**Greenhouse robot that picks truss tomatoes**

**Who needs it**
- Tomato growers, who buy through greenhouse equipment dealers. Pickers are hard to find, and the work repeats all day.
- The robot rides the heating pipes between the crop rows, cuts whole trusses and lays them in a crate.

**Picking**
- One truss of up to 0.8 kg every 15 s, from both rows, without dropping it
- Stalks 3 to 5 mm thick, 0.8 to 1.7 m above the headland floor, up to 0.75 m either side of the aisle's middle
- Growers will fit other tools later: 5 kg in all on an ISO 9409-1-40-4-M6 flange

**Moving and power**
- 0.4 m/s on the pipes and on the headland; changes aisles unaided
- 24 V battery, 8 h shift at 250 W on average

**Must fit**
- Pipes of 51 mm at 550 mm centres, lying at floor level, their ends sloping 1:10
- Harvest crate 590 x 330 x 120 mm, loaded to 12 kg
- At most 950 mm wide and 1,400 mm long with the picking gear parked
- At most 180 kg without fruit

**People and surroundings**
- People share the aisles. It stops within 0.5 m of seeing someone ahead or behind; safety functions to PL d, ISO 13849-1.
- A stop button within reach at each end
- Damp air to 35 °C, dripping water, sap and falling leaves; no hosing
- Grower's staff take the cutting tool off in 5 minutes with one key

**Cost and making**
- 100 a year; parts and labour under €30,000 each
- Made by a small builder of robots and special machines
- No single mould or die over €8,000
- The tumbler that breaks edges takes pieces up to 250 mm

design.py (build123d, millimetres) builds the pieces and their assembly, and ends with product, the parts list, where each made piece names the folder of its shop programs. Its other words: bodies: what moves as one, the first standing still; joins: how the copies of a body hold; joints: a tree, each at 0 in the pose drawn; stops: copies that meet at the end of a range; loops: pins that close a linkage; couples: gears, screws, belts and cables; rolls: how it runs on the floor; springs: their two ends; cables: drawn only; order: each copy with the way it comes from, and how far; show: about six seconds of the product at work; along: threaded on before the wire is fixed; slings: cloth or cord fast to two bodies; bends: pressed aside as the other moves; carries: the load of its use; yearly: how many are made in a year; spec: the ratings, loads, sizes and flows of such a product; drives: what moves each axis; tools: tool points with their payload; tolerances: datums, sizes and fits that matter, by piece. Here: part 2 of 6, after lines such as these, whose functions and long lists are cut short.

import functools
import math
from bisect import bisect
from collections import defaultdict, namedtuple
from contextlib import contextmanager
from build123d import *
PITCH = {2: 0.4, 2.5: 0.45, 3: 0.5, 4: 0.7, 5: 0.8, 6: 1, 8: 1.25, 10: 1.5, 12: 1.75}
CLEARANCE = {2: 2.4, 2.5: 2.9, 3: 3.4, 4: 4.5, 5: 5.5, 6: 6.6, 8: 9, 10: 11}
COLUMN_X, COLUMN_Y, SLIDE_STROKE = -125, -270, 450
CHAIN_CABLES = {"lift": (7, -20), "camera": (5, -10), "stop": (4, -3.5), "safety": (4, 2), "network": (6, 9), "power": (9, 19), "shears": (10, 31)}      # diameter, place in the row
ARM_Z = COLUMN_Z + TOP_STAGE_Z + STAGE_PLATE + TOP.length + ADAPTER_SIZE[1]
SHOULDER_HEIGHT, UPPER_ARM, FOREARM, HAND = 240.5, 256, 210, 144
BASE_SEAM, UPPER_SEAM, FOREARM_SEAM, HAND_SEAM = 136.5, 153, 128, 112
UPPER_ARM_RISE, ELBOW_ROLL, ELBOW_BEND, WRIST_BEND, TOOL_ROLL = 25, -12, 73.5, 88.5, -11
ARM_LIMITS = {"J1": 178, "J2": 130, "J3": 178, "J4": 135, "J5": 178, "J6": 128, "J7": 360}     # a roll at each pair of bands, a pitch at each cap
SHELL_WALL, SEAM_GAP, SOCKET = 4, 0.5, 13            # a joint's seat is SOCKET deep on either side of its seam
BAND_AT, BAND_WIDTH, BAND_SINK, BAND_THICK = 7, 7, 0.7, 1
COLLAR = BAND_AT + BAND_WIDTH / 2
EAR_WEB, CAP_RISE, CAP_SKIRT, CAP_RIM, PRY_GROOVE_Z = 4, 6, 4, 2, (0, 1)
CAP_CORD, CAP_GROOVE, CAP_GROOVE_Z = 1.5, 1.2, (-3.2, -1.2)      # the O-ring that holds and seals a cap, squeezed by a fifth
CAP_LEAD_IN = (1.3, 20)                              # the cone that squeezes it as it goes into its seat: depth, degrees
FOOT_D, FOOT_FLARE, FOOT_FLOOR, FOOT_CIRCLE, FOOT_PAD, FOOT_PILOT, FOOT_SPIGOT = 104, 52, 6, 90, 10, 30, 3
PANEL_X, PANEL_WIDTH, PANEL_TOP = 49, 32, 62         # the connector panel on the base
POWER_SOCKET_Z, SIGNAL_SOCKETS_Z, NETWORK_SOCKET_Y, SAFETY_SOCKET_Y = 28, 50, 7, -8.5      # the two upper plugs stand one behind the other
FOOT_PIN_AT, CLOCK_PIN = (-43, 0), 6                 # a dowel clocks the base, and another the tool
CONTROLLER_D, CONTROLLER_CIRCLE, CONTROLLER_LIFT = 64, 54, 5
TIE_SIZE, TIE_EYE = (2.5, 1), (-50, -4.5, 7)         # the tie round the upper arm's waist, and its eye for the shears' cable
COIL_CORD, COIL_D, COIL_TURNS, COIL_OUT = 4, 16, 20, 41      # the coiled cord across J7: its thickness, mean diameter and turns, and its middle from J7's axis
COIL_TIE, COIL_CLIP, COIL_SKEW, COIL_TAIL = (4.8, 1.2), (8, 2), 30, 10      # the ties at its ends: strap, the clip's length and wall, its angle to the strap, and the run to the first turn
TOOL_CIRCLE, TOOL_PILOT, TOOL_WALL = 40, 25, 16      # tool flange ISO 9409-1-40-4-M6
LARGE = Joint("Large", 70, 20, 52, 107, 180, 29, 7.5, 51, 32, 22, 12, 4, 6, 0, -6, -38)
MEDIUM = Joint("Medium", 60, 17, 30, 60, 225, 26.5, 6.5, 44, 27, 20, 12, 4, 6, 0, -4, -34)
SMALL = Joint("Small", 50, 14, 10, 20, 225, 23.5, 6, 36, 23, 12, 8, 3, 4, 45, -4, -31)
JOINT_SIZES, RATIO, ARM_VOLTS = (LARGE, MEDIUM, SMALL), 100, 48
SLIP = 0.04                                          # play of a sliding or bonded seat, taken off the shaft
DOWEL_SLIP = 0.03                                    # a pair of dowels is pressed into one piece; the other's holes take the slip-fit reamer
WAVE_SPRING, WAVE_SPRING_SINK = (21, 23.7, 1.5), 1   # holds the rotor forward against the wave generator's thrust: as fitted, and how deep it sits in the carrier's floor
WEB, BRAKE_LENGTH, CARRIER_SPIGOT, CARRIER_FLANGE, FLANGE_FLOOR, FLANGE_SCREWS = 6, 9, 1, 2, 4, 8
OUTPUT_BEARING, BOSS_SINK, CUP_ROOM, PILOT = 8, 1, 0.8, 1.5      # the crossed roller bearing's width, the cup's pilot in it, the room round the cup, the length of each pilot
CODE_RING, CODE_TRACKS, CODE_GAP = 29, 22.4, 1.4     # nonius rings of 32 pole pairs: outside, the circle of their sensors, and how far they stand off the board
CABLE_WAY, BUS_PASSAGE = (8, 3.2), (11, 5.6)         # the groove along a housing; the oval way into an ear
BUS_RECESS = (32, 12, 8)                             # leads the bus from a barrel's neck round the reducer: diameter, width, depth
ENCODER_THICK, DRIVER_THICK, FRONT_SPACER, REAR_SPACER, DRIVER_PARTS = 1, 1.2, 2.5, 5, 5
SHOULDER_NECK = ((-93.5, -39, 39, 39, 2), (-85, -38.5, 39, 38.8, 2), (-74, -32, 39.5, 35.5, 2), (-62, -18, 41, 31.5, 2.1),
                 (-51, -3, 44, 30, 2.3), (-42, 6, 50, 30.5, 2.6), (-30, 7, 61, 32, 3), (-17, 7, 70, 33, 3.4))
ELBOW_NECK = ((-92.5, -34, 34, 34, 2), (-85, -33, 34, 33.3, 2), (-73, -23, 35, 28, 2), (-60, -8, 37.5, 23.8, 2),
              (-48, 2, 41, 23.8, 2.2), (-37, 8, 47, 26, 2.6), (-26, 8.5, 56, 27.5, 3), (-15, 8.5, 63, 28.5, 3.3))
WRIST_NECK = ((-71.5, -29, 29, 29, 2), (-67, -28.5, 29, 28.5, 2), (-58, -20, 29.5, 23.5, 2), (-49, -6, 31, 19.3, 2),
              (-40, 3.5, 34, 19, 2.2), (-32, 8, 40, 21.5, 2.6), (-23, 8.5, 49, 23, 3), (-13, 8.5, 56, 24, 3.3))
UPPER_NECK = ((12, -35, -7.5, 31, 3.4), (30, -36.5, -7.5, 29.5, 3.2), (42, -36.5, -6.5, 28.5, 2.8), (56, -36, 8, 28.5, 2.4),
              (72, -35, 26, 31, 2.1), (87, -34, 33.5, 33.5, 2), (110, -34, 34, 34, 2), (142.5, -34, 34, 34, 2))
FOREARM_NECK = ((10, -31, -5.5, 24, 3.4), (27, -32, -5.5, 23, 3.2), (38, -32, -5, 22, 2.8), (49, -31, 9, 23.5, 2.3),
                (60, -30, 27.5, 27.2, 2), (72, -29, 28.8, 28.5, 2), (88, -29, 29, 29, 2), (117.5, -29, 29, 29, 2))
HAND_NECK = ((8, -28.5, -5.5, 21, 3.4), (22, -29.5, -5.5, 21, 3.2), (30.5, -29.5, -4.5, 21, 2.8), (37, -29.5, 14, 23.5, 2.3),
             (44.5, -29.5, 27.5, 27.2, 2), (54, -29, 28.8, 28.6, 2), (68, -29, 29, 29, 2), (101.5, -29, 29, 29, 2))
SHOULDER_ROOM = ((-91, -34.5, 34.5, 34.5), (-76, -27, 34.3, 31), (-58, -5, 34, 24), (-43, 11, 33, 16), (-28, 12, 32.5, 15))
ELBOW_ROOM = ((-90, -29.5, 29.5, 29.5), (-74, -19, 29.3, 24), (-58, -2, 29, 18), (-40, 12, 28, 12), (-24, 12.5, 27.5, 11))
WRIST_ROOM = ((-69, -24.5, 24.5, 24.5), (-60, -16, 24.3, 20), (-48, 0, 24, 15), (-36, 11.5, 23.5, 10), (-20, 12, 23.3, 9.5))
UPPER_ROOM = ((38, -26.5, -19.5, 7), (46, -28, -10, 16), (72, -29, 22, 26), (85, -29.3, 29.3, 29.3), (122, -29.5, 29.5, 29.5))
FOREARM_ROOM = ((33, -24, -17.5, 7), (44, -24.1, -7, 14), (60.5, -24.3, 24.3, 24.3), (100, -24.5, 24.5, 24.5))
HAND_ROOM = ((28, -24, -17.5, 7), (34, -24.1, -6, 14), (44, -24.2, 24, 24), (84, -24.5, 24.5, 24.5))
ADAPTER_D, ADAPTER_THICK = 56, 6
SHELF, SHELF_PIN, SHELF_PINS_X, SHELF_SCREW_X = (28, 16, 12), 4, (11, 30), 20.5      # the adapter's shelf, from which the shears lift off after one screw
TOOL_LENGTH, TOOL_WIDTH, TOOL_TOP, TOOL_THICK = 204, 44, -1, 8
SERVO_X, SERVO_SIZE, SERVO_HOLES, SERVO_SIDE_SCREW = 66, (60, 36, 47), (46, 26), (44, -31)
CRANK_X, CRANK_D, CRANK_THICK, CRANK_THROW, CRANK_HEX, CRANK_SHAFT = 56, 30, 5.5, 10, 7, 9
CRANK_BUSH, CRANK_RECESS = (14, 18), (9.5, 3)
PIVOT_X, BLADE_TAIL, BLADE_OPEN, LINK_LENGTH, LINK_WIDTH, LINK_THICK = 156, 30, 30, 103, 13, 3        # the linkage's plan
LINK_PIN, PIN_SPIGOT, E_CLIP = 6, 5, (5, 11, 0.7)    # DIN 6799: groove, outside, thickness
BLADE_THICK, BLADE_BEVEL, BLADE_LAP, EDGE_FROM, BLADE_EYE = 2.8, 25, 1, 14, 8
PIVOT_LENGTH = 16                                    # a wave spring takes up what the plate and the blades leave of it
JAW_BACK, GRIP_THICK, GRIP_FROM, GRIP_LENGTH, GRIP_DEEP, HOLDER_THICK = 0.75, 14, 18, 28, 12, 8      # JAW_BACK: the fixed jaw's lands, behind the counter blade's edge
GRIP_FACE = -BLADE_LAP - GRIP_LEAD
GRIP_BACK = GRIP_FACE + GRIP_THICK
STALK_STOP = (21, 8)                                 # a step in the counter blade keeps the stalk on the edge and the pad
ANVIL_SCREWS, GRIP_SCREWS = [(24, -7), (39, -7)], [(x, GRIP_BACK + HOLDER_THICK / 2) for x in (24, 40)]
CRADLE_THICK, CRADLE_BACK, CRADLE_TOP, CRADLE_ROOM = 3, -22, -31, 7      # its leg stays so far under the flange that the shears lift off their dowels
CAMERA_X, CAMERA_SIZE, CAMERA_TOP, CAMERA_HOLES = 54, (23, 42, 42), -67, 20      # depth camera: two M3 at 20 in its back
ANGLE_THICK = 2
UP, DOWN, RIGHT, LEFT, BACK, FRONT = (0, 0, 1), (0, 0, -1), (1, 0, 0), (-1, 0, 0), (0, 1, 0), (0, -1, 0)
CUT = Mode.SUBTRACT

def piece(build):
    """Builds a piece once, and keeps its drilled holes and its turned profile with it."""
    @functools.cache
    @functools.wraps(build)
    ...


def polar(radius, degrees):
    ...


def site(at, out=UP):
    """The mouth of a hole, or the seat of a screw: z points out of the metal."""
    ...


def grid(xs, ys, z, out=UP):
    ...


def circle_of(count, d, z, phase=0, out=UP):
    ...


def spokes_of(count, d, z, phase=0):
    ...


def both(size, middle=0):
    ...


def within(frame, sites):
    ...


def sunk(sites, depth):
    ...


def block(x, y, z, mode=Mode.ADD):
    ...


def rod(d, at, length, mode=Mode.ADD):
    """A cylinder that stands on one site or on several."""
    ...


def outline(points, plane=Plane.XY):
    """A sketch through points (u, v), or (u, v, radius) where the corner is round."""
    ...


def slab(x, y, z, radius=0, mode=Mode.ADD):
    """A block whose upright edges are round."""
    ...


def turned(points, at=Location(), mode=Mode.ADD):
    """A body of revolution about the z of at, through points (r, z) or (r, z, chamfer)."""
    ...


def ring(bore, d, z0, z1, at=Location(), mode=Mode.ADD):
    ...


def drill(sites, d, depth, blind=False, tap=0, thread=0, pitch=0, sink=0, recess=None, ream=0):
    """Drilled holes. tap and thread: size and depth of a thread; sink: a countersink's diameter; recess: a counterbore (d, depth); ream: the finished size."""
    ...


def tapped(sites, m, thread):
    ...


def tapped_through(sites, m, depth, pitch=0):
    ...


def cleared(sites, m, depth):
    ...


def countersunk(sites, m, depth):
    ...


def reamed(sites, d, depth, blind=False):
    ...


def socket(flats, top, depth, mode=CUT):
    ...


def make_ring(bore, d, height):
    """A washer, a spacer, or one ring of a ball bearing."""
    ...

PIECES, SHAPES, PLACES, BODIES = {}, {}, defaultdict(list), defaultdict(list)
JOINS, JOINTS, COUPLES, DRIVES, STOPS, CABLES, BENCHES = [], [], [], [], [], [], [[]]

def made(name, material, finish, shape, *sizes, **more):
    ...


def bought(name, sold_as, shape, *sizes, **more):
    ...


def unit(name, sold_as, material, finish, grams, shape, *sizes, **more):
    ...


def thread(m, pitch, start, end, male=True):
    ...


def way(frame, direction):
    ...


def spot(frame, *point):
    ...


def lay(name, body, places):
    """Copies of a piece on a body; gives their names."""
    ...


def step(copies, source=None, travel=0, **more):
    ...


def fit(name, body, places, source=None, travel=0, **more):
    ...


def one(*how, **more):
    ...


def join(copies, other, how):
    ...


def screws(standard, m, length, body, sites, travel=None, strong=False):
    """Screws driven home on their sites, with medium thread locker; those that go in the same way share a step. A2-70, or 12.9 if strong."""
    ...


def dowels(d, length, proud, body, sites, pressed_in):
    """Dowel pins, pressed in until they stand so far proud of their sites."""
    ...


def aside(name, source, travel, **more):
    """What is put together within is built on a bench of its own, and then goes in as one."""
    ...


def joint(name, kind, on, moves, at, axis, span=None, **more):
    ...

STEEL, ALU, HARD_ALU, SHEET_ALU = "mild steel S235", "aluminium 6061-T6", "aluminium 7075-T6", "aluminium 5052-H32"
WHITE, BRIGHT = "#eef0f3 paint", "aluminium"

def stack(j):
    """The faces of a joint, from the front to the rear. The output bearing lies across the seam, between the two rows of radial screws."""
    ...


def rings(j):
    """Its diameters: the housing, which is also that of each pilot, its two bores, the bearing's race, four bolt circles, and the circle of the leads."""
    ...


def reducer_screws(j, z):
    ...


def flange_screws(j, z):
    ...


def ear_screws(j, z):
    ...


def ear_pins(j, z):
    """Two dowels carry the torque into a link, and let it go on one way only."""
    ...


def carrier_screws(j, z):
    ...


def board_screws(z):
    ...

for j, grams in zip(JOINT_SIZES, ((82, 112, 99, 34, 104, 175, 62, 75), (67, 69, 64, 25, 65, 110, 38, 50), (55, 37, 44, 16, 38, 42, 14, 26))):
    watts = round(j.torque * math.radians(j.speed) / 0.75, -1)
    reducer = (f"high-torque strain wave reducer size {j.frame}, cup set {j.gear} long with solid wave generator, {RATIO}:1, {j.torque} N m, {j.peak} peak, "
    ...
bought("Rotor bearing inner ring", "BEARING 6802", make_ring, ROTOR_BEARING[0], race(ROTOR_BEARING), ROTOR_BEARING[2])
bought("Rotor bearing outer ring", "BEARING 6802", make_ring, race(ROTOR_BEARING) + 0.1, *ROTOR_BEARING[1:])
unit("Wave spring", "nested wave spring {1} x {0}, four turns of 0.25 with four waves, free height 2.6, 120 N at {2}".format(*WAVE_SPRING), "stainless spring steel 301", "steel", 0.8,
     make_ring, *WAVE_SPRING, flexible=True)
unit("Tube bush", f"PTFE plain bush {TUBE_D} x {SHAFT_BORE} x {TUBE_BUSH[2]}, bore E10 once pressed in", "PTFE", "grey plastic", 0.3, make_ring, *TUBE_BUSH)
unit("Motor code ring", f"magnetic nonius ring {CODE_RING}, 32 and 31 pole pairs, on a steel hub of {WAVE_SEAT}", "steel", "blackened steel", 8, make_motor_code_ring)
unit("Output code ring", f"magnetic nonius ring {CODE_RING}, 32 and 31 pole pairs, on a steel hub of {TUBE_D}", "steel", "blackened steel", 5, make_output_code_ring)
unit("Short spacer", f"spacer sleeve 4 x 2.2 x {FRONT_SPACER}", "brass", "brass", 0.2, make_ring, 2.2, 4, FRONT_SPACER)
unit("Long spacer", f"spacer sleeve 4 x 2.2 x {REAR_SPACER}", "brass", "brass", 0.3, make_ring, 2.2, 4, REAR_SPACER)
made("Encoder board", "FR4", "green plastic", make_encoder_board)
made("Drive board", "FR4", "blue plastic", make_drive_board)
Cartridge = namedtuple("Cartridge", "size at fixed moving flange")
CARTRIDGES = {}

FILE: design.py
def build_joint(name, j, at, out, fixed, moving, axis, pose, plugs=()):
    """One cartridge, built on the bench and slid into its shell. at is the frame of its housing, out that of its output."""
    z, n, rotor = stack(j), j.name, f"{name} rotor"
    front, rear = way(at, UP), way(at, DOWN)

    def bearing(level):
        return lay("Rotor bearing inner ring", rotor, at * Pos(0, 0, level)) + lay("Rotor bearing outer ring", fixed, at * Pos(0, 0, level))

    with aside(f"{name} cartridge", front, 100):
        housing = one(f"{n} joint housing", fixed, at)
        stator = one(f"{n} stator", fixed, at, rear, 50)
        with aside(f"{name} rotor shaft", rear, 70):
            shaft = one(f"{n} rotor shaft", rotor, at)
            magnets = one(f"{n} rotor", rotor, at, rear, 50)
            front_bearing = step(bearing(z.motor), front, 25)
            bush = one("Tube bush", rotor, at * Pos(0, 0, z.code), rear, 15)
        brake, hub, _ = step(lay(f"{n} brake magnet", fixed, at) + lay(f"{n} brake hub", rotor, at) + lay(f"{n} brake disc", rotor, at), rear, 25)
        rear_bearing = step(bearing(z.brake - 8.5), rear, 20)
        fit("Wave spring", fixed, at * Pos(0, 0, z.brake - BRAKE_LENGTH - WAVE_SPRING_SINK), rear, 15)
        fit(f"{n} rear carrier", fixed, at, rear, 20)
        screws("ISO4762", 2, 6, fixed, within(at, carrier_screws(j, z.carrier)))
        # The wave generator is pressed on by its hub, with the shaft backed at its rear end; the rest of the reducer then slides over it.
        cam, _ = step(lay(f"{n} wave generator", rotor, at) + lay(f"{n} inner seal", rotor, at), front, 20)
        fit(f"{n} circular spline", fixed, at, front, 20)
        fit(f"{n} gear housing", fixed, at, front, 20)
        screws("ISO4026", 3, 5, fixed, within(at, plugs))
        cup, *_ = step(lay(f"{n} flexspline", moving, out) + lay(f"{n} output bearing inner ring", moving, out) + lay(f"{n} output bearing outer ring", fixed, at)
                       + lay(f"{n} output seal", fixed, at), front, 40)
        screws("ISO4762", 2.5, 5 * round((z.bearing - z.web + 3) / 5), fixed, within(at, reducer_screws(j, z.bearing - 2.5)), strong=True)
        with aside(f"{name} output", front, 90):
            flange = one(f"{n} output flange", moving, out)
            tube = one(f"{n} output tube", moving, out, rear, 15)
        screws("ISO4762", j.screw, 10, moving, within(out, flange_screws(j, z.floor)), strong=True)
        motor_code = one("Motor code ring", rotor, at * Pos(0, 0, z.code), rear, 15)
        fit("Short spacer", fixed, within(at, board_screws(z.carrier)), rear, 15)
        fit("Encoder board", fixed, at * Pos(0, 0, z.encoder - ENCODER_THICK), rear, 15)
        output_code = one("Output code ring", moving, out * Pos(0, 0, z.encoder - ENCODER_THICK - CODE_GAP), rear, 15)
        fit("Long spacer", fixed, within(at, board_screws(z.encoder - ENCODER_THICK)), rear, 15)
        fit("Drive board", fixed, at * Pos(0, 0, z.driver) * Rot(180, 0, 0), rear, 15)
        screws("ISO4762", 2, 12, fixed, within(at, board_screws(z.driver - DRIVER_THICK)))
    join([stator, brake], housing, "glue")
    join([magnets, motor_code], shaft, "glue")
    join([front_bearing[0], rear_bearing[0], hub, bush, cam], shaft, "press")
    join([flange, output_code], tube, "glue")
    limit = ARM_LIMITS[name]
    joint(name, "hinge", fixed, moving, spot(at, 0, 0, 0), axis, (-limit - pose, limit - pose))
    joint(rotor, "hinge", fixed, rotor, spot(at, 0, 0, z.motor), axis)
    COUPLES.append({"follows": rotor, "drive": name, "ratio": -RATIO, "between": [cam, cup], "unit": True})
    DRIVES.append({"joint": name, "by": [stator, magnets], "rated": j.torque, "peak": j.peak, "speed": j.speed, "brake": True})
    CARTRIDGES[name] = Cartridge(j, at, fixed, moving, flange)


# ================================================================ arm shells: x along the link, y along its pitch axis
TURNS = [math.tau * k / 24 for k in range(24)]


def girth(y0, y1, half, n):
    """Points (y, z) round a link, from its top by way of its back."""
    reaches = [(abs(math.sin(t)) ** n + abs(math.cos(t)) ** n) ** (-1 / n) for t in TURNS]
    return [((y0 + y1) / 2 + (y1 - y0) / 2 * reach * math.sin(t), half * reach * math.cos(t)) for t, reach in zip(TURNS, reaches)]


def section(x, *sizes):
    """A link's outline across x."""
    return Wire([Edge.make_spline([Vector(x, y, z) for y, z in girth(*sizes)], periodic=True, parameters=[*TURNS, math.tau])])


def evened(rows, count=24):
    """Rows at even steps, on curves that pass through the given ones and never overshoot them."""
    xs = [r[0] for r in rows]
    rates = [[(v - u) / (b[0] - a[0]) for u, v in zip(a, b)] for a, b in zip(rows, rows[1:])]
    slopes = [rates[0], *([2 * p * q / (p + q) if p * q > 0 else 0 for p, q in zip(a, b)] for a, b in zip(rates, rates[1:])), rates[-1]]
    out = []
    for i in range(count):
        x = xs[0] + (xs[-1] - xs[0]) * i / (count - 1)
        k = min(bisect(xs, x), len(xs) - 1) - 1
        h = xs[k + 1] - xs[k]
        t = (x - xs[k]) / h
        out.append([(1 + 2 * t) * (1 - t) ** 2 * a + t * (1 - t) ** 2 * h * p + t * t * (3 - 2 * t) * b + t * t * (t - 1) * h * q
                    for a, b, p, q in zip(rows[k], rows[k + 1], slopes[k], slopes[k + 1])])
    return out


def neck(rows, x_at_collar, collar_first):
    rows = [list(r) for r in rows]
    rows[0 if collar_first else -1][0] = x_at_collar
    return Solid.make_loft([section(*r) for r in evened(rows)])


def room(rows):
    return Solid.make_loft([section(*row, 2) for row in rows], ruled=True)


def collar_side(j):
    """The outside of a mouth at z = 0, down to the far edge of its band's groove."""
    r = j.d / 2 + SHELL_WALL
    return [(0, -SEAM_GAP), (r, -SEAM_GAP, 0.4), (r, BAND_WIDTH - COLLAR), (r - BAND_SINK, BAND_WIDTH - COLLAR), (r - BAND_SINK, -COLLAR)]


def seat_side(j, depth, stock=0):
    """The bored seat in a mouth at z = 0, with its lead-in."""
    r = j.d / 2
    return [(0, 0), (r + 0.5, 0), (r + 0.5, -SEAM_GAP), (r - stock, -SEAM_GAP - 0.5 - stock), (r - stock, -depth)]


def reducer_depth(j):
    return PILOT - stack(j).web


def cartridge_side(j, stock=0):
    """The seat of a cartridge, and the shoulder on which its reducer stops."""
    return seat_side(j, reducer_depth(j), stock) + ([] if stock else [(j.d / 2 - 0.5, -reducer_depth(j))])


def band_screws(j, phase, count=None):
    """Countersunk radial screws under the band of a mouth at z = 0."""
    return spokes_of(count or j.count, j.d + 2 * (SHELL_WALL - BAND_SINK) - 0.5, -BAND_AT, phase)


def under_neck(j, s):
    return s.position.X > 0.9 * j.d / 2


def barrel_screws(j):
    return [s for s in band_screws(j, j.phase) if not under_neck(j, s)]


def grease_plugs(j):
    """A gear housing's hole under the neck gets no screw of the link: a sunk set screw with thread locker closes it"""
    return [s for s in sunk(spokes_of(j.count, j.d, -BAND_AT, j.phase), 0.5) if under_neck(j, s)]


def band_holes(sites):
    drill([s * Pos(0, 0, 0.25) for s in sites], CLEARANCE[3], SHELL_WALL - BAND_SINK + 0.2, sink=7.2)


def barrel_length(j):
    return CAP_SKIRT + 1.5 - stack(j).end


def barrel_frame(j):
    return Plane((0, j.seam, 0), LEFT, FRONT).location


def ear_frame(j):
    return Plane((0, j.seam, 0), RIGHT, FRONT).location


def cover_frame(j):
    return barrel_frame(j) * Pos(0, 0, -barrel_length(j)) * Rot(180, 0, 0)


def mouth_frame(x, out):
    return Plane((x, 0, 0), FRONT, out).location


# A barrel link is screwed on at its mouth and holds the next joint in its barrel; an ear link hangs on that joint and holds the next one in its mouth.
Link = namedtuple("Link", "hub mouth frame neck room phase count")
SHOULDER = Link(LARGE, LARGE, mouth_frame(BASE_SEAM - SHOULDER_HEIGHT, LEFT), SHOULDER_NECK, SHOULDER_ROOM, 0, 6)
UPPER = Link(LARGE, MEDIUM, mouth_frame(UPPER_SEAM, RIGHT), UPPER_NECK, UPPER_ROOM, 0, 6)
ELBOW = Link(MEDIUM, MEDIUM, mouth_frame(UPPER_SEAM - UPPER_ARM, LEFT), ELBOW_NECK, ELBOW_ROOM, 0, 6)
FORE = Link(MEDIUM, SMALL, mouth_frame(FOREARM_SEAM, RIGHT), FOREARM_NECK, FOREARM_ROOM, 45, 4)
WRIST = Link(SMALL, SMALL, mouth_frame(FOREARM_SEAM - FOREARM, LEFT), WRIST_NECK, WRIST_ROOM, 0, 4)
PALM = Link(SMALL, SMALL, mouth_frame(HAND_SEAM, RIGHT), HAND_NECK, HAND_ROOM, 45, 4)


def mouth_screws(link):
    return within(link.frame, band_screws(link.mouth, link.phase, link.count))


def passage(link):
    x, y0, y1 = link.room[0][:3]
    return Plane((x, (y0 + y1) / 2, 0), UP, LEFT).location


def oval(size, plane=Plane.XY):
    with BuildSketch(plane) as slot:
        SlotOverall(*size)
    return slot.sketch


def mouth_depth(link):
    """An ear link's mouth takes a reducer, a barrel link's an output flange."""
    return reducer_depth(link.mouth) if link.frame.position.X > 0 else SOCKET


def mouth_room(link, stock=0):
    depth = mouth_depth(link)
    with BuildPart() as hollow:
        turned(seat_side(link.mouth, depth, stock) + [(0, -depth)], link.frame)
        rows = [list(r) for r in link.room]
        end = 0 if link.frame.position.X < 0 else -1
        rows[end][0] = (link.frame * Pos(0, 0, -depth)).position.X
        rows[end][1:4] = [v * 0.998 for v in rows[end][1:4]]
        add(room(rows))
        if end:      # the way on into the ear, for the bus and its plugs
            extrude(oval(BUS_PASSAGE, Plane(passage(link))), 8)
    return hollow.part


@piece
def make_bus_bush():
    """Slit, and laid round the bus once its plugs are through."""
    with BuildPart() as bush:
        extrude(oval([size + 0.06 for size in BUS_PASSAGE]), 5)
        extrude(oval([size - 1.2 for size in BUS_PASSAGE]), 5, mode=CUT)
    return bush.part


@functools.cache
def barrel_skin(link):
    j = link.hub
    r, end = j.d / 2 + SHELL_WALL, -barrel_length(j)
    with BuildPart() as skin:
        turned(collar_side(j) + [(r, -COLLAR), (r, end), (0, end)], barrel_frame(j))
        fillet(skin.edges().filter_by(GeomType.CIRCLE).sort_by(Axis.Y)[-1], 3)
        add(neck(link.neck, link.frame.position.X + COLLAR, True))
        turned(collar_side(link.mouth) + [(0, -COLLAR)], link.frame)
    return skin.part


def barrel_room(j, stock=0):
    """Open at the rear, where a cover closes it and the drive board's plugs are reached"""
    end, r = -barrel_length(j), cap_seat(j) / 2
    mouth = [(r - stock, end)] if stock else [(u, end + depth) for u, depth in cap_seat_side(j)]
    with BuildPart() as hollow:
        turned(cartridge_side(j, stock) + [(j.d / 2 - 0.5, end + CAP_SKIRT + 2), (r - 0.5, end + CAP_SKIRT + 1), *mouth, (0, end)], barrel_frame(j))
    return hollow.part


def bus_recess(j):
    """The middle of its rear face, in the barrel's frame."""
    d, _, depth = BUS_RECESS
    return Pos((j.d - d) / 2 + depth, 0, -reducer_depth(j) - depth)


@piece
def make_barrel_link(link):
    with BuildPart() as shell:
        add(barrel_skin(link))
        add(mouth_room(link), mode=CUT)
        add(barrel_room(link.hub), mode=CUT)
        rod(BUS_RECESS[0], barrel_frame(link.hub) * bus_recess(link.hub), BUS_RECESS[1], CUT)
        band_holes(mouth_screws(link) + within(barrel_frame(link.hub), barrel_screws(link.hub)))
    return shell.part


def ear_depth(j):
    return j.seam - j.front


@functools.cache
def ear_skin(link):
    j = link.hub
    r = j.d / 2 + SHELL_WALL - 0.3
    with BuildPart() as skin:
        turned([(0, SEAM_GAP), (r, SEAM_GAP, 0.4), (r, ear_depth(j)), (0, ear_depth(j))], ear_frame(j))
        fillet(skin.edges().filter_by(GeomType.CIRCLE).sort_by(Axis.Y)[0], 3)
        add(neck(link.neck, link.frame.position.X - COLLAR, False))
        turned(collar_side(link.mouth) + [(0, -COLLAR)], link.frame)
    return skin.part


def cap_seat(j):
    return j.d - 2


def cap_seat_side(j):
    """The seat of a cap or cover, from its shoulder out through the O-ring's lead-in: radius, and depth under the link's face."""
    r, (depth, angle) = cap_seat(j) / 2, CAP_LEAD_IN
    return [(r - 0.5, CAP_SKIRT), (r, CAP_SKIRT), (r, depth), (r + depth * math.tan(math.radians(angle)), 0)]


def ear_rooms(j, stock=0):
    """The seat of the output flange behind the web, and the recess for the screws and the bus's slack in front of it. Both are bored and faced."""
    floor, web = SOCKET - stock, SOCKET + EAR_WEB + stock
    r, hole = cap_seat(j) / 2 - 0.5 - stock, rings(j).flange / 2
    with BuildPart() as seat:
        turned(seat_side(j, floor, stock) + [(0, -floor)], ear_frame(j) * Rot(180, 0, 0))
    with BuildPart() as recess:
        mouth = [(r, ear_depth(j))] if stock else [(u, ear_depth(j) - depth) for u, depth in cap_seat_side(j)]
        turned([(0, floor), (hole, floor), (hole, web), (r, web), *mouth, (0, ear_depth(j))], ear_frame(j))
        block((0, cap_seat(j) / 2 - 2), (j.seam - floor, j.seam - web - 1), both(BUS_PASSAGE[0] + 1))
    return seat.part, recess.part


@piece
def make_ear_link(link):
    j = link.hub
    with BuildPart() as shell:
        add(ear_skin(link))
        add(mouth_room(link), mode=CUT)
        for hollow in ear_rooms(j):
            add(hollow, mode=CUT)
        band_holes(mouth_screws(link))
        cleared(within(ear_frame(j), ear_screws(j, SOCKET + EAR_WEB)), j.screw, EAR_WEB)
        reamed([ear_frame(j) * s * Rot(180, 0, 0) for s in ear_pins(j, SOCKET)], j.screw + DOWEL_SLIP, EAR_WEB)
    return shell.part


@piece
def make_cable_tie():
    (x, y0, y1, half, n), (width, thick), (y, z, eye) = evened(UPPER_NECK)[6], TIE_SIZE, TIE_EYE
    with BuildPart() as tie:
        for out, mode in ((0.3 + thick, Mode.ADD), (0.3, CUT)):
            points = girth(y0 - out, y1 + out, half + out, n)
            waist, ends = points[-3:] + points[:16], [(y + u, z + v) for u, v in (polar(eye + out, a) for a in (225, 180, 135))]
            with BuildSketch(Plane.YZ.offset(x)):
                with BuildLine():
                    Spline(*waist)
                    Line(waist[-1], ends[0])
                    ThreePointArc(*ends)
                    Line(ends[-1], waist[0])
                make_face()
            extrude(amount=width, dir=LEFT, mode=mode)
    return tie.part


SHEAR_LEAD, WRIST_D = CHAIN_CABLES["shears"][0], SMALL.d + 2 * SHELL_WALL


def along_coil(out):
    """So far above J7's axis, which is x: its own x points outward, and its z along the cord, away from the shears."""
    return Plane((0, 0, out), UP, (*polar(1, 90 + COIL_SKEW), 0)).location


def clip_site(d):
    return along_coil((WRIST_D + d) / 2 + COIL_CLIP[1] + 1)


@piece
def make_coil_tie(d):
    """Drawn tight round the wrist link or the tool flange, about x; its clip grips a cable of d."""
    (width, thick), (length, wall) = COIL_TIE, COIL_CLIP
    mouth = sunk([clip_site(d)], length / 2)
    with BuildPart() as tie:
        rod(WRIST_D + 2 * thick, site((-width / 2, 0, 0), RIGHT), width)
        slab(both(length + wall), both(length + wall), (0, WRIST_D / 2 + wall + 0.5), 2)
        rod(d + 2 * wall, mouth, length)
        rod(d, mouth, length, CUT)
        rod(WRIST_D + 0.1, site((-length, 0, 0), RIGHT), 2 * length, CUT)
    return tie.part


def cap_profile(j):
    """From the crown down the axis, and round the underside to the dome's edge."""
    r = cap_seat(j) / 2 - 0.05
    return [(0, CAP_RISE), (0, 1), (r - 12, 1), (r - 10, -1), (r - 3, -1), (r - 3, -CAP_SKIRT), (r - 0.4, -CAP_SKIRT), (r, 0.6 - CAP_SKIRT), (r, CAP_RIM)]


def cap_groove(j):
    return round(cap_seat(j) - 2 * CAP_GROOVE, 1)


def cap_sphere(j):
    r, edge = cap_profile(j)[-1]
    return (r * r + (CAP_RISE - edge) ** 2) / (2 * (CAP_RISE - edge))


@piece
def make_cap(j):
    """A dome, held by an O-ring and prised off by the groove under its rim; z = 0 is the link's face."""
    with BuildPart() as cap:
        with BuildSketch(Plane.XZ):
            with BuildLine():
                Polyline(*cap_profile(j))
                RadiusArc(cap_profile(j)[-1], (0, CAP_RISE), -cap_sphere(j))
            make_face()
        revolve()
        for groove in (CAP_GROOVE_Z, PRY_GROOVE_Z):
            ring(cap_groove(j), j.d, *groove, mode=CUT)
    return cap.part


@piece
def make_o_ring(bore, cord):
    with BuildPart() as seal:
        Torus((bore + cord) / 2, cord / 2)
    return seal.part


BASE_MOUTH = Pos(0, 0, BASE_SEAM)
FOOT_SCREWS = circle_of(4, FOOT_CIRCLE, FOOT_PAD, 45)
CONTROLLER_SCREWS = circle_of(3, CONTROLLER_CIRCLE, FOOT_FLOOR, 60)

POWER_SOCKET = site((PANEL_X, 0, POWER_SOCKET_Z), RIGHT)
NETWORK_SOCKET, SAFETY_SOCKET = grid((PANEL_X,), (NETWORK_SOCKET_Y, SAFETY_SOCKET_Y), SIGNAL_SOCKETS_Z, RIGHT)
Connector = namedtuple("Connector", "sold_as at m pitch d length")
CONNECTORS = {"Power": Connector(f"M16 power connector, keyed, {ARM_VOLTS} V 16 A", POWER_SOCKET, 16, 1.5, 20, 52),
              "Network": Connector("M12 X-coded Ethernet connector", NETWORK_SOCKET, 12, 1, 16, 40),
              "Safety": Connector("M8 connector, keyed, four poles, 60 V 3 A", SAFETY_SOCKET, 8, 1, 12, 36)}


@functools.cache
def base_skin():
    r = LARGE.d / 2 + SHELL_WALL
    with BuildPart() as skin:
        with BuildSketch(Plane.XZ):
            with BuildLine():
                Polyline((r, FOOT_FLARE), (r, BASE_SEAM - COLLAR), (0, BASE_SEAM - COLLAR), (0, 0), (FOOT_D / 2, 0), (FOOT_D / 2, 4))
                Spline((FOOT_D / 2, 4), (r, FOOT_FLARE), tangents=((-0.1, 1), (0, 1)))
            make_face()
        revolve()
        turned(collar_side(LARGE) + [(0, -COLLAR)], BASE_MOUTH)
        panel = outline([(y, z, 5) for y, z in zip(both(PANEL_WIDTH) + both(PANEL_WIDTH)[::-1], (16, 16, PANEL_TOP, PANEL_TOP))], Plane.YZ.offset(30))
        extrude(panel, PANEL_X - 30, dir=RIGHT)
        for s in FOOT_SCREWS:      # pockets for the screws, open to the front and to the back
            x, y, out = s.position.X, s.position.Y, math.copysign(1, s.position.Y)
            extrude(outline([(x - 5.7, y - 5.7 * out, 5.5), (x + 5.7, y - 5.7 * out, 5.5), (x + 5.7, 60 * out), (x - 5.7, 60 * out)], Plane.XY.offset(FOOT_PAD)), FOOT_FLARE, dir=UP, mode=CUT)
    return skin.part


def base_room(stock=0):
    r = LARGE.d / 2 - 0.5
    with BuildPart() as hollow:
        pilot = FOOT_PILOT / 2 - stock
        turned(cartridge_side(LARGE, stock) + [(r, FOOT_FLOOR - BASE_SEAM, 2), (pilot, FOOT_FLOOR - BASE_SEAM), (pilot, -BASE_SEAM), (0, -BASE_SEAM)], BASE_MOUTH)
    return hollow.part


@piece
def make_arm_base():
    with BuildPart() as base:
        add(base_skin())
        add(base_room(), mode=CUT)
        band_holes(within(BASE_MOUTH, band_screws(LARGE, LARGE.phase)))
        cleared(FOOT_SCREWS, 6, FOOT_PAD)
        reamed([site((*FOOT_PIN_AT, 0), DOWN)], CLOCK_PIN, 7.5, blind=True)
        tapped_through(CONTROLLER_SCREWS, 3, FOOT_FLOOR)
        tapped_through([POWER_SOCKET], 16, 15.6, 1.5)
        tapped_through([NETWORK_SOCKET], 12, 17.2, 1)
        tapped_through([SAFETY_SOCKET], 8, 17.2, 1)
    return base.part


@piece
def make_arm_controller():
    with BuildPart() as board:
        rod(CONTROLLER_D, site((0, 0, 0)), 1.6)
        rod(3.2, circle_of(3, CONTROLLER_CIRCLE, 0, 60), 1.6, CUT)
    return board.part


@piece
def make_panel_socket(m, d):
    with BuildPart() as part:
        turned([(0, -10), (m / 2, -10, 0.6), (m / 2, 0), (d / 2, 0), (d / 2, 3), (m / 2, 3), (m / 2, 11), (0, 11)])
    return part.part


@piece
def make_plug(m, d, length):
    with BuildPart() as part:
        turned([(m / 2, 3), (d / 2, 3, 0.5), (d / 2, 15, 0.5), (d / 2 - 2, 15), (d / 2 - 2, length - 12), (4, length), (0, length), (0, 11), (m / 2, 11)])
    return part.part


FLANGE_LENGTH = HAND - HAND_SEAM
TOOL_SCREWS, TOOL_PIN = circle_of(4, TOOL_CIRCLE, 0, 45), circle_of(1, TOOL_CIRCLE, 0, 90)


@piece
def make_tool_flange():
    """z = 0 is the seam of J7."""
    r, seat, floor = SMALL.d / 2 + SHELL_WALL, SMALL.d / 2, FLANGE_LENGTH - TOOL_WALL
    with BuildPart() as flange:
        turned([(seat, SEAM_GAP, 0.5), (r, SEAM_GAP, 0.4), (r, COLLAR - BAND_WIDTH), (r - BAND_SINK, COLLAR - BAND_WIDTH), (r - BAND_SINK, COLLAR), (r, COLLAR),
                (r, FLANGE_LENGTH, 1), (TOOL_PILOT / 2, FLANGE_LENGTH, 0.5), (TOOL_PILOT / 2, floor), (seat - 2, floor), (seat - 2, SOCKET), (seat, SOCKET)])
        band_holes(within(Rot(180, 0, 0), band_screws(SMALL, 0)))
        tapped(within(Pos(0, 0, FLANGE_LENGTH), TOOL_SCREWS), 6, 10)
        reamed(within(Pos(0, 0, FLANGE_LENGTH), TOOL_PIN), CLOCK_PIN, 7.5, blind=True)
    return flange.part


CAST = "aluminium A356"
made("Arm base", CAST, WHITE, make_arm_base)
made("Shoulder", CAST, WHITE, make_barrel_link, SHOULDER)
made("Upper arm", CAST, WHITE, make_ear_link, UPPER)
made("Elbow", CAST, WHITE, make_barrel_link, ELBOW)
made("Forearm", CAST, WHITE, make_ear_link, FORE)
made("Wrist yoke", CAST, WHITE, make_barrel_link, WRIST)
made("Wrist link", CAST, WHITE, make_ear_link, PALM)
made("Tool flange", ALU, BRIGHT, make_tool_flange)
made("Arm controller", "FR4", "green plastic", make_arm_controller)
for j in JOINT_SIZES:
    made(f"{j.name} cap", "acetal (POM)", "#101014 plastic", make_cap, j)
    made(f"{j.name} cover", "acetal (POM)", "#eef0f3 plastic", make_cap, j, folder=PIECES[f"{j.name} cap"]["folder"])
    bought(f"{j.name} cap ring", f"ORING {cap_groove(j) - 0.6:g}x{CAP_CORD}", make_o_ring, cap_groove(j) - 0.6, CAP_CORD)
unit("Bus bush", "slit oval silicone grommet {} x {}".format(*BUS_PASSAGE), "silicone", "grey rubber", 0.1, make_bus_bush)
unit("Cable tie", "cable tie {} x {}".format(*TIE_SIZE), "PA6", "black plastic", 0.7, make_cable_tie, flexible=True)
for name, d in (("Wrist tie", SHEAR_LEAD), ("Flange tie", COIL_CORD)):
    unit(name, "releasable cable tie {} x {} with an indexing clip for {} mm".format(*COIL_TIE, d), "PA6", "#eef0f3 plastic", 2, make_coil_tie, d, flexible=True)
unit("Controller spacer", f"spacer sleeve 6 x 3.2 x {CONTROLLER_LIFT}", "brass", "brass", 0.8, make_ring, 3.2, 6, CONTROLLER_LIFT)
for name, (sold_as, _, m, pitch, d, length) in CONNECTORS.items():
    unit(f"{name} socket", sold_as, "brass", "nickel", m, make_panel_socket, m, d, threads=[thread(m, pitch, (0, 0, 0), (0, 0, -10)), thread(m, pitch, (0, 0, 3), (0, 0, 11))])
    unit(f"{name} plug", f"plug for {sold_as}", "PA6", "black plastic", m + 8, make_plug, m, d, length, threads=[thread(m, pitch, (0, 0, 3), (0, 0, 11), False)])

BASE_AT = Pos(COLUMN_X, COLUMN_Y, ARM_Z)
SHOULDER_AT = BASE_AT * Pos(0, 0, SHOULDER_HEIGHT) * Rot(0, -90, 0)
UPPER_AT = Pos(SHOULDER_AT.position) * Rot(0, -UPPER_ARM_RISE, 0)
ELBOW_AT = UPPER_AT * Pos(UPPER_ARM, 0, 0) * Rot(ELBOW_ROLL, 0, 0)
FOREARM_AT = ELBOW_AT * Rot(0, -ELBOW_BEND, 0)
WRIST_AT = FOREARM_AT * Pos(FOREARM, 0, 0)
HAND_AT = WRIST_AT * Rot(0, -WRIST_BEND, 0)
TOOL_AT = HAND_AT * Pos(HAND, 0, 0) * Rot(180 + TOOL_ROLL, 0, 0)
FLIP = Rot(180, 0, 0)


def round_wrist(x, turn):
    """A frame on J7's axis, turned about it."""
    return TOOL_AT * Pos(x, 0, 0) * Rot(turn, 0, 0)


def close_mouth(j, body, frame, sites):
    screws("ISO10642", 3, 8, body, within(frame, sites))
    fit(f"{j.name} band", body, frame * Pos(0, 0, -BAND_AT), in_place="opened")      # a closed band, stretched over the shell into its groove


def close_with(name, j, shell, body, face):
    with aside(f"{name} on {shell}".lower(), way(face, UP), 15):
        cap = one(name, body, face)
        seal = one(f"{j.name} cap ring", body, face * Pos(0, 0, sum(CAP_GROOVE_Z) / 2), in_place="opened")
    join([cap, shell], seal, "press")


def build_bend(name, barrel, ear, pose):
    """A barrel link, the pitch joint in it, and the ear link that hangs on this. Each link is given as its piece's name, its sizes, its frame and its body."""
    (barrel_name, link, at, body), (ear_name, ear_link, ear_at, ear_body) = barrel, ear
    j, out = link.hub, ear_at * ear_frame(link.hub)
    shell = one(barrel_name, body, at, way(at, RIGHT), 30)
    close_mouth(link.mouth, body, at * link.frame, band_screws(link.mouth, link.phase, link.count))
    build_joint(name, j, at * barrel_frame(j), out, body, ear_body, way(at, BACK), pose, grease_plugs(j))
    close_mouth(j, body, at * barrel_frame(j), barrel_screws(j))
    close_with(f"{j.name} cover", j, shell, body, at * cover_frame(j))
    dowels(j.screw, 10, EAR_WEB, ear_body, within(out, ear_pins(j, SOCKET)), CARTRIDGES[name].flange)
    shell = one(ear_name, ear_body, ear_at, way(ear_at, FRONT), 40)
    join(fit("Bus bush", ear_body, ear_at * passage(ear_link), way(ear_at, RIGHT), 130), shell, "press")
    screws("ISO4762", j.screw, 10, ear_body, within(out, ear_screws(j, SOCKET + EAR_WEB)), 35, strong=True)
    return shell, ear_body, out * Pos(0, 0, ear_depth(j))


def build_roll(name, j, at, out, fixed, moving, pose=0):
    build_joint(name, j, at, out, fixed, moving, way(at, UP), pose)
    close_mouth(j, fixed, at, band_screws(j, j.phase))


def build_arm():
    """From the base outward. A pitch joint's plugs go on through the open rear of its barrel; a roll joint's before it slides in, and the slack is drawn back under the cap."""
    fit("Arm base", "top stage", BASE_AT, UP, 20)
    screws("ISO4762", 6, 20, "top stage", within(BASE_AT, FOOT_SCREWS))
    fit("Controller spacer", "top stage", within(BASE_AT, CONTROLLER_SCREWS), UP, 140)
    fit("Arm controller", "top stage", BASE_AT * Pos(0, 0, FOOT_FLOOR + CONTROLLER_LIFT), UP, 140)
    screws("ISO4762", 3, 12, "top stage", within(BASE_AT, sunk(CONTROLLER_SCREWS, -CONTROLLER_LIFT - 1.6)), 140)
    for name, connector in CONNECTORS.items():
        fit(f"{name} socket", "top stage", BASE_AT * connector.at, RIGHT, 25)
        fit(f"{name} plug", "top stage", BASE_AT * connector.at, RIGHT, 25)
    build_roll("J1", LARGE, BASE_AT * BASE_MOUTH, SHOULDER_AT * SHOULDER.frame * FLIP, "top stage", "shoulder")
    ear = build_bend("J2", ("Shoulder", SHOULDER, SHOULDER_AT, "shoulder"), ("Upper arm", UPPER, UPPER_AT, "upper arm"), 90 - UPPER_ARM_RISE)
    build_roll("J3", MEDIUM, UPPER_AT * UPPER.frame, ELBOW_AT * ELBOW.frame * FLIP, "upper arm", "elbow", ELBOW_ROLL)
    close_with("Large cap", LARGE, *ear)
    ear = build_bend("J4", ("Elbow", ELBOW, ELBOW_AT, "elbow"), ("Forearm", FORE, FOREARM_AT, "forearm"), -ELBOW_BEND)
    build_roll("J5", SMALL, FOREARM_AT * FORE.frame, FOREARM_AT * FORE.frame, "forearm", "wrist yoke")
    close_with("Medium cap", MEDIUM, *ear)
    ear = build_bend("J6", ("Wrist yoke", WRIST, WRIST_AT, "wrist yoke"), ("Wrist link", PALM, HAND_AT, "wrist"), -WRIST_BEND)
    flange_at = HAND_AT * PALM.frame * Rot(0, 0, TOOL_ROLL)
    build_roll("J7", SMALL, HAND_AT * PALM.frame, flange_at, "wrist", "tool", TOOL_ROLL)
    close_with("Small cap", SMALL, *ear)
    fit("Tool flange", "tool", flange_at, way(HAND_AT, RIGHT), 30)
    close_mouth(SMALL, "tool", flange_at * FLIP, band_screws(SMALL, 0))
    join(fit("Cable tie", "upper arm", UPPER_AT, in_place="tied"), "Upper arm-1", "tie")


# ================================================================ cut-and-hold shears with the depth camera
TOOL_BOTTOM = TOOL_TOP - TOOL_THICK
SERVO_BOTTOM = TOOL_BOTTOM - SERVO_SIZE[2]
BLADE_Z = TOOL_TOP + BLADE_THICK + 0.05
LINK_Z = BLADE_Z + BLADE_THICK
BLADE_TIP = TOOL_LENGTH - PIVOT_X
TAIL_ANGLE = -90 - BLADE_OPEN / 2
ADAPTER_AT = Plane((0, 0, 0), BACK, RIGHT).location
CRANK_FLOOR, HUB_END = LINK_Z - CRANK_RECESS[1], TOOL_BOTTOM + 0.5
CLIP_GROOVE_Z = (LINK_THICK + 0.2, LINK_THICK + 0.25 + E_CLIP[2])


def shelf_pins(z):
    return grid(SHELF_PINS_X, (0,), z)


def servo_screws(z, out=UP):
    return grid(both(SERVO_HOLES[0], SERVO_X), both(SERVO_HOLES[1]), z, out)


def crank_angle(opening):
    """Where the crank stands when the blade is open by so many degrees."""
    x, y = polar(BLADE_TAIL, TAIL_ANGLE + opening)
    x += PIVOT_X - CRANK_X
    far = math.hypot(x, y)
    return math.degrees(math.atan2(y, x) - math.acos((far ** 2 + CRANK_THROW ** 2 - LINK_LENGTH ** 2) / (2 * far * CRANK_THROW)))


@piece
def make_tool_adapter():
    """Its z runs along the tool, and its y is the tool's z."""
    pilot, (length, width, height), own = (TOOL_PILOT - SLIP) / 2, SHELF, ADAPTER_AT.inverse()
    with BuildPart() as disc:
        turned([(0, -3), (pilot, -3, 0.5), (pilot, 0), (ADAPTER_D / 2, 0, 0.3), (ADAPTER_D / 2, ADAPTER_THICK, 0.5), (0, ADAPTER_THICK)])
        block(both(width), (TOOL_BOTTOM - height, TOOL_BOTTOM), (ADAPTER_THICK, ADAPTER_THICK + length))
        cleared(sunk(TOOL_SCREWS, -ADAPTER_THICK), 6, ADAPTER_THICK)
        reamed(sunk(TOOL_PIN, -ADAPTER_THICK), CLOCK_PIN, ADAPTER_THICK)
        reamed(within(own, shelf_pins(TOOL_BOTTOM)), SHELF_PIN, height)
        tapped_through([own * site((SHELF_SCREW_X, 0, TOOL_BOTTOM))], 5, height)
    return disc.part


@piece
def make_tool_plate():
    """The backbone of the shears; its tang lies between the adapter's screws, and its nose is the fixed, grooved jaw."""
    half, jaw, tang, start = TOOL_WIDTH / 2, -JAW_BACK, SHELF[1] / 2, ADAPTER_THICK + 0.5
    with BuildPart() as plate:
        side = [(start, tang), (start + 6.5, tang, 2), (start + 6.5, half, 2), (102, half, 20), (140, 13, 20)]
        extrude(outline([(x, -y, *r) for x, y, *r in side] + [(TOOL_LENGTH, -13, 4), (TOOL_LENGTH, jaw, 3), (PIVOT_X + 16, jaw, 2), (PIVOT_X + 9, 13, 6)] + side[::-1],
                        Plane.XY.offset(TOOL_BOTTOM)), TOOL_THICK, dir=UP)
        rod(4, [site((PIVOT_X + STALK_STOP[0] + 2 + 5 * k, jaw + 1.3, TOOL_BOTTOM)) for k in range(5)], TOOL_THICK, CUT)
        rod(CRANK_BUSH[1], site((CRANK_X, 0, TOOL_BOTTOM)), TOOL_THICK, CUT)
        reamed(shelf_pins(TOOL_TOP), SHELF_PIN + DOWEL_SLIP, TOOL_THICK)
        countersunk([site((SHELF_SCREW_X, 0, TOOL_TOP))], 5, TOOL_THICK)
        countersunk(servo_screws(TOOL_TOP), 3, TOOL_THICK)
        reamed([site((PIVOT_X, 0, TOOL_TOP))], BLADE_EYE, TOOL_THICK)
        tapped_through([site((PIVOT_X + x, y, TOOL_TOP)) for x, y in ANVIL_SCREWS], 3, TOOL_THICK)
    return plate.part


def anvil_outline(edge=0):
    stop, height = STALK_STOP
    return outline([(-11, -13, 5), (BLADE_TIP, -13, 4), (BLADE_TIP, edge, 3), (stop, edge, 0.5), (stop, height, 1), (-11, height, 5)])


@piece
def make_counter_blade():
    with BuildPart() as anvil:
        extrude(anvil_outline(), BLADE_THICK, dir=UP)
        drill([site((0, 0, BLADE_THICK))], BLADE_EYE + 0.2, BLADE_THICK)
        countersunk([site((x, y, BLADE_THICK)) for x, y in ANVIL_SCREWS], 3, BLADE_THICK)
    return anvil.part


BEVEL_WIDTH = BLADE_THICK / math.tan(math.radians(BLADE_BEVEL))


def blade_outline():
    (x, y), back = polar(BLADE_TAIL, TAIL_ANGLE), GRIP_BACK + HOLDER_THICK + 2
    return outline([(BLADE_TIP, -BLADE_LAP), (BLADE_TIP, back, 6), (6, back, 8), (-11, 8, 8), (x - 7, y - 7, 5), (x + 7, y - 7, 5), (8, -9, 4), (EDGE_FROM - 4, -BLADE_LAP, 3),
                    (EDGE_FROM - 4, 7, 1.9), (EDGE_FROM, 7, 1.9), (EDGE_FROM, -BLADE_LAP)])


@piece
def make_blade():
    """Drawn shut, about its pivot."""
    with BuildPart() as blade:
        extrude(blade_outline(), BLADE_THICK, dir=UP)
        bevel = [(-BLADE_LAP, 0), (BEVEL_WIDTH - BLADE_LAP, BLADE_THICK), (-BLADE_LAP, BLADE_THICK)]
        extrude(outline(bevel, Plane.YZ.offset(EDGE_FROM - 1)), BLADE_TIP, dir=RIGHT, mode=CUT)
        reamed([site((0, 0, BLADE_THICK))], BLADE_EYE, BLADE_THICK)
        reamed([site((*polar(BLADE_TAIL, TAIL_ANGLE), BLADE_THICK))], PIN_SPIGOT, BLADE_THICK)
        countersunk([site((x, y, BLADE_THICK)) for x, y in GRIP_SCREWS], 3, BLADE_THICK)
    return blade.part


GRIP_X = (GRIP_FROM, GRIP_FROM + GRIP_LENGTH)


@piece
def make_grip_holder():
    """Under the blade, in its coordinates."""
    with BuildPart() as holder:
        block(GRIP_X, (GRIP_BACK, GRIP_BACK + HOLDER_THICK), (-GRIP_DEEP, 0))
        tapped_through([site((x, y, 0)) for x, y in GRIP_SCREWS], 3, GRIP_DEEP)
    return holder.part


@piece
def make_grip_pad():
    """Soft rubber, 40 Shore A. It takes the stalk first, and gives way while the edge goes through."""
    with BuildPart() as pad:
        block(GRIP_X, (GRIP_FACE, GRIP_BACK), (-GRIP_DEEP, -BLADE_THICK - 0.7))
    return pad.part


@piece
def make_crank():
    """Its hub runs in the plate's bush, and floats on the servo's hexagon, which so gives torque only."""
    bore, hub, under, recess = CRANK_HEX / 2 - 0.1, (CRANK_BUSH[0] - SLIP) / 2, LINK_Z - CRANK_THICK, CRANK_RECESS[0] / 2
    with BuildPart() as crank:
        turned([(bore, HUB_END), (hub, HUB_END, 0.5), (hub, under), (CRANK_D / 2, under, 0.3), (CRANK_D / 2, LINK_Z, 0.3), (recess, LINK_Z), (recess, CRANK_FLOOR), (bore, CRANK_FLOOR)])
        socket(CRANK_HEX + SLIP, CRANK_FLOOR, CRANK_FLOOR - HUB_END)
        reamed([site((CRANK_THROW, 0, LINK_Z))], PIN_SPIGOT, CRANK_THICK)
    return crank.part


@piece
def make_shear_link():
    with BuildPart() as link:
        with BuildSketch():
            with Locations((LINK_LENGTH / 2, 0)):
                SlotCenterToCenter(LINK_LENGTH, LINK_WIDTH)
        extrude(amount=LINK_THICK)
        reamed(grid((0, LINK_LENGTH), (0,), LINK_THICK), LINK_PIN, LINK_THICK)
    return link.part


@piece
def make_link_pin():
    """Hardened, and pressed in up to its shoulder at z = 0; an E-clip keeps the link on it."""
    spigot, r, top, end = PIN_SPIGOT / 2 + 0.01, (LINK_PIN - SLIP) / 2, LINK_THICK + 2.5, 0.1 - CRANK_THICK
    with BuildPart() as pin:
        turned([(0, end), (spigot, end, 0.3), (spigot, 0), (r, 0), (r, top, 0.3), (0, top)])
        ring(E_CLIP[0], 2 * LINK_PIN, *CLIP_GROOVE_Z, mode=CUT)
    return pin.part


@piece
def make_e_clip():
    groove, d, thick = E_CLIP
    with BuildPart() as clip:
        ring(groove, d, 0, thick)
        block((0, d), both(0.84 * groove), (0, thick), CUT)
    return clip.part


@piece
def make_shoulder_screw(d, length, m, threaded, head, height):
    """z = 0 is under its head."""
    r = (d - SLIP) / 2
    with BuildPart() as screw:
        turned([(0, -length - threaded), (m / 2, -length - threaded, 0.1 * m), (m / 2, -length), (r, -length), (r, 0), (head / 2, 0), (head / 2, height, 0.4), (0, height)])
        socket(d / 2, height, 0.6 * height)
    return screw.part


def shoulder_screw(name, d, length, m, threaded, head, height):
    bought(name, f"ground shoulder screw {d} x {length}, M{m}", make_shoulder_screw, d, length, m, threaded, head, height, material="stainless steel 420", finish="stainless steel",
           threads=[thread(m, PITCH[m], (0, 0, -length), (0, 0, -length - threaded))])


SERVO_CASE_SCREW = site((SERVO_SIDE_SCREW[0], SERVO_SIZE[1] / 2, SERVO_SIDE_SCREW[1]), BACK)


@piece
def make_shear_servo():
    length, width, height = SERVO_SIZE
    with BuildPart() as case:
        slab(both(length, SERVO_X), both(width), (SERVO_BOTTOM, TOOL_BOTTOM), 4)
        for y in both(width):
            for z in (-22, -28, -34, -40):      # cooling grooves
                block(both(length - 22, SERVO_X + 3), both(2, y), both(2.5, z), CUT)
        rod(16.1, site((CRANK_X, 0, TOOL_BOTTOM - 9)), 7, CUT)
        rod(CRANK_SHAFT + 0.1, site((CRANK_X, 0, TOOL_BOTTOM - 2)), 2, CUT)
        tapped(servo_screws(TOOL_BOTTOM) + servo_screws(SERVO_BOTTOM, DOWN), 3, 8)
        tapped([SERVO_CASE_SCREW], 3, 7)
    return case.part


@piece
def make_shear_servo_shaft():
    with BuildPart() as shaft:
        turned([(0, TOOL_BOTTOM - 8.95), (8, TOOL_BOTTOM - 8.95), (8, TOOL_BOTTOM - 2.05), (CRANK_SHAFT / 2, TOOL_BOTTOM - 2.05), (CRANK_SHAFT / 2, HUB_END - 0.05), (0, HUB_END - 0.05)])
        socket(CRANK_HEX - SLIP, CRANK_FLOOR + 0.05, CRANK_FLOOR - HUB_END + 0.1, Mode.ADD)
        tapped([site((0, 0, CRANK_FLOOR + 0.05))], 3, 8.5)
    return shaft.part


def bent(points, thick, radius, plane, width):
    """A strip of sheet, bent about the plane's z. points run along one face, and the metal lies to their left."""
    left = [Vector(a[1] - b[1], b[0] - a[0]).normalized() for a, b in zip(points, points[1:])]
    near, far = [points[0]], [tuple(Vector(points[0]) + left[0] * thick)[:2]]
    for p, u, v in zip(points[1:], left, left[1:]):
        turns_left = u.cross(v).Z > 0
        near.append((*p, radius + thick * turns_left))
        far.append((*tuple(Vector(p) + (u + v) * thick)[:2], radius + thick * (not turns_left)))
    extrude(outline(near + [points[-1], tuple(Vector(points[-1]) + left[-1] * thick)[:2]] + far[::-1], plane), width, dir=plane.z_dir)


CRADLE_BOTTOM = SERVO_BOTTOM - CRADLE_THICK
CRADLE_FRONT = SERVO_X + SERVO_SIZE[0] / 2
CAMERA_Z = CAMERA_TOP - CAMERA_SIZE[2] / 2
CAMERA_SCREWS = [site((CAMERA_X, y, CAMERA_Z), LEFT) for y in both(CAMERA_HOLES)]
ANGLE_BACK, ANGLE_BOTTOM = SERVO_X - SERVO_SIZE[0] / 2, CAMERA_TOP - CAMERA_SIZE[2]


@piece
def make_tool_cradle():
    """Guards the servo and its plug from below."""
    with BuildPart() as cradle:
        bent([(CRADLE_BACK, CRADLE_TOP), (CRADLE_BACK, CRADLE_BOTTOM), (CRADLE_FRONT, CRADLE_BOTTOM)], CRADLE_THICK, CRADLE_THICK + 1, Plane.XZ.offset(-SERVO_SIZE[1] / 2), SERVO_SIZE[1])
        rod(SMALL.d + 2 * SHELL_WALL, site((0, 0, -CRADLE_ROOM), LEFT), FLANGE_LENGTH, CUT)
        cleared(servo_screws(SERVO_BOTTOM), 3, CRADLE_THICK)
    return cradle.part


@piece
def make_camera_angle():
    with BuildPart() as angle:
        bent([(CAMERA_X, ANGLE_BOTTOM), (CAMERA_X, CRADLE_BOTTOM), (ANGLE_BACK, CRADLE_BOTTOM)], ANGLE_THICK, ANGLE_THICK, Plane.XZ.offset(-SERVO_SIZE[1] / 2), SERVO_SIZE[1])
        cleared(servo_screws(CRADLE_BOTTOM)[:2], 3, ANGLE_THICK)
        cleared(sunk(CAMERA_SCREWS, -ANGLE_THICK), 3, ANGLE_THICK)
    return angle.part


@piece
def make_depth_camera():
    depth, width, height = CAMERA_SIZE
    with BuildPart() as camera:
        extrude(outline([(y, z, 7) for y, z in zip(both(width) + both(width)[::-1], [CAMERA_TOP] * 2 + [CAMERA_TOP - height] * 2)], Plane.YZ.offset(CAMERA_X)), depth, dir=RIGHT)
        rod(11, [site((CAMERA_X + depth, y, CAMERA_Z), LEFT) for y in both(18)], 1, CUT)      # the stereo pair
        block(both(8, CAMERA_X + 10), (width / 2, width / 2 + 7), both(12, CAMERA_Z + 8))      # its USB plug, screwed on
        tapped(CAMERA_SCREWS, 3, 5)
    return camera.part


@piece
def make_cable_clamp(d):
    """Stuck on at y = 0; the cable runs along z."""
    with BuildPart() as clamp:
        slab(both(3 * d - 1), (-2 * d, 0), both(2 * d + 2), 2)
        rod(d + 0.1, site((0, -d, -d - 1)), 2 * d + 2, CUT)
    return clamp.part


CAMERA_LEAD = CHAIN_CABLES["camera"][0]
CAMERA_CLAMP_AT = Pos(CAMERA_X + 10, CAMERA_SIZE[1] / 2, CAMERA_Z - 8) * Rot(0, 0, 180)
SHEAR_SERVO = "geared bus servo 24 V 25 W, 3 N m, 40 rpm, with encoder and hexagon shaft"
made("Tool adapter", ALU, BRIGHT, make_tool_adapter)
made("Tool plate", ALU, BRIGHT, make_tool_plate)
made("Counter blade", "stainless steel 420", "stainless steel", make_counter_blade)
made("Blade", "stainless steel 420", "stainless steel", make_blade)
made("Grip holder", ALU, BRIGHT, make_grip_holder)
made("Grip pad", "rubber EPDM", "black rubber", make_grip_pad)
made("Crank", "stainless steel 303", "stainless steel", make_crank)
made("Shear link", "phosphor bronze", "phosphor bronze", make_shear_link)
made("Tool cradle", SHEET_ALU, BRIGHT, make_tool_cradle)
made("Camera angle", SHEET_ALU, BRIGHT, make_camera_angle)
made("Link pin", "stainless steel 420", "stainless steel", make_link_pin)

shoulder_screw("Blade pivot", BLADE_EYE, PIVOT_LENGTH, 6, 11, 13, 5.5)
unit("Blade spring", "three-turn wave spring 12.5 x 8.5, free height 4, 60 N as fitted", "stainless spring steel 301", "steel", 0.5, make_ring, 8.5, 12.5, round(TOOL_BOTTOM + PIVOT_LENGTH - LINK_Z, 2))
bought("Link clip", f"DIN6799 {E_CLIP[0]}", make_e_clip, finish="stainless steel", flexible=True)
bought("Pivot washer", "ISO7089 M6", make_ring, 6.4, 12, 1.6, finish="stainless steel")
unit("Crank bush", "sintered bronze bush {} x {} x {}".format(*CRANK_BUSH, TOOL_THICK), "sintered bronze", "bronze", 5.5, make_ring, CRANK_BUSH[0], CRANK_BUSH[1] + 0.03, TOOL_THICK)
unit("Crank washer", "washer DIN 9021 3.2 x 9 x 0.8", "stainless steel 304", "stainless steel", 0.4, make_ring, 3.2, 9, 0.8)
unit("Shear servo", SHEAR_SERVO, "aluminium", "#151517 paint", 190, make_shear_servo)
unit("Shear servo shaft", SHEAR_SERVO, "steel", "steel", 15, make_shear_servo_shaft)
unit("Depth camera", "stereo depth camera 42 x 42 x 23, USB 3, 5 V 2 W", "aluminium", BRIGHT, 60, make_depth_camera)
unit("Lead clamp", f"self-adhesive cable clamp for {CAMERA_LEAD} mm", "PA6", "black plastic", 1.5, make_cable_clamp, CAMERA_LEAD)
SHEAR_STROKE = round(crank_angle(0) - crank_angle(BLADE_OPEN), 2)
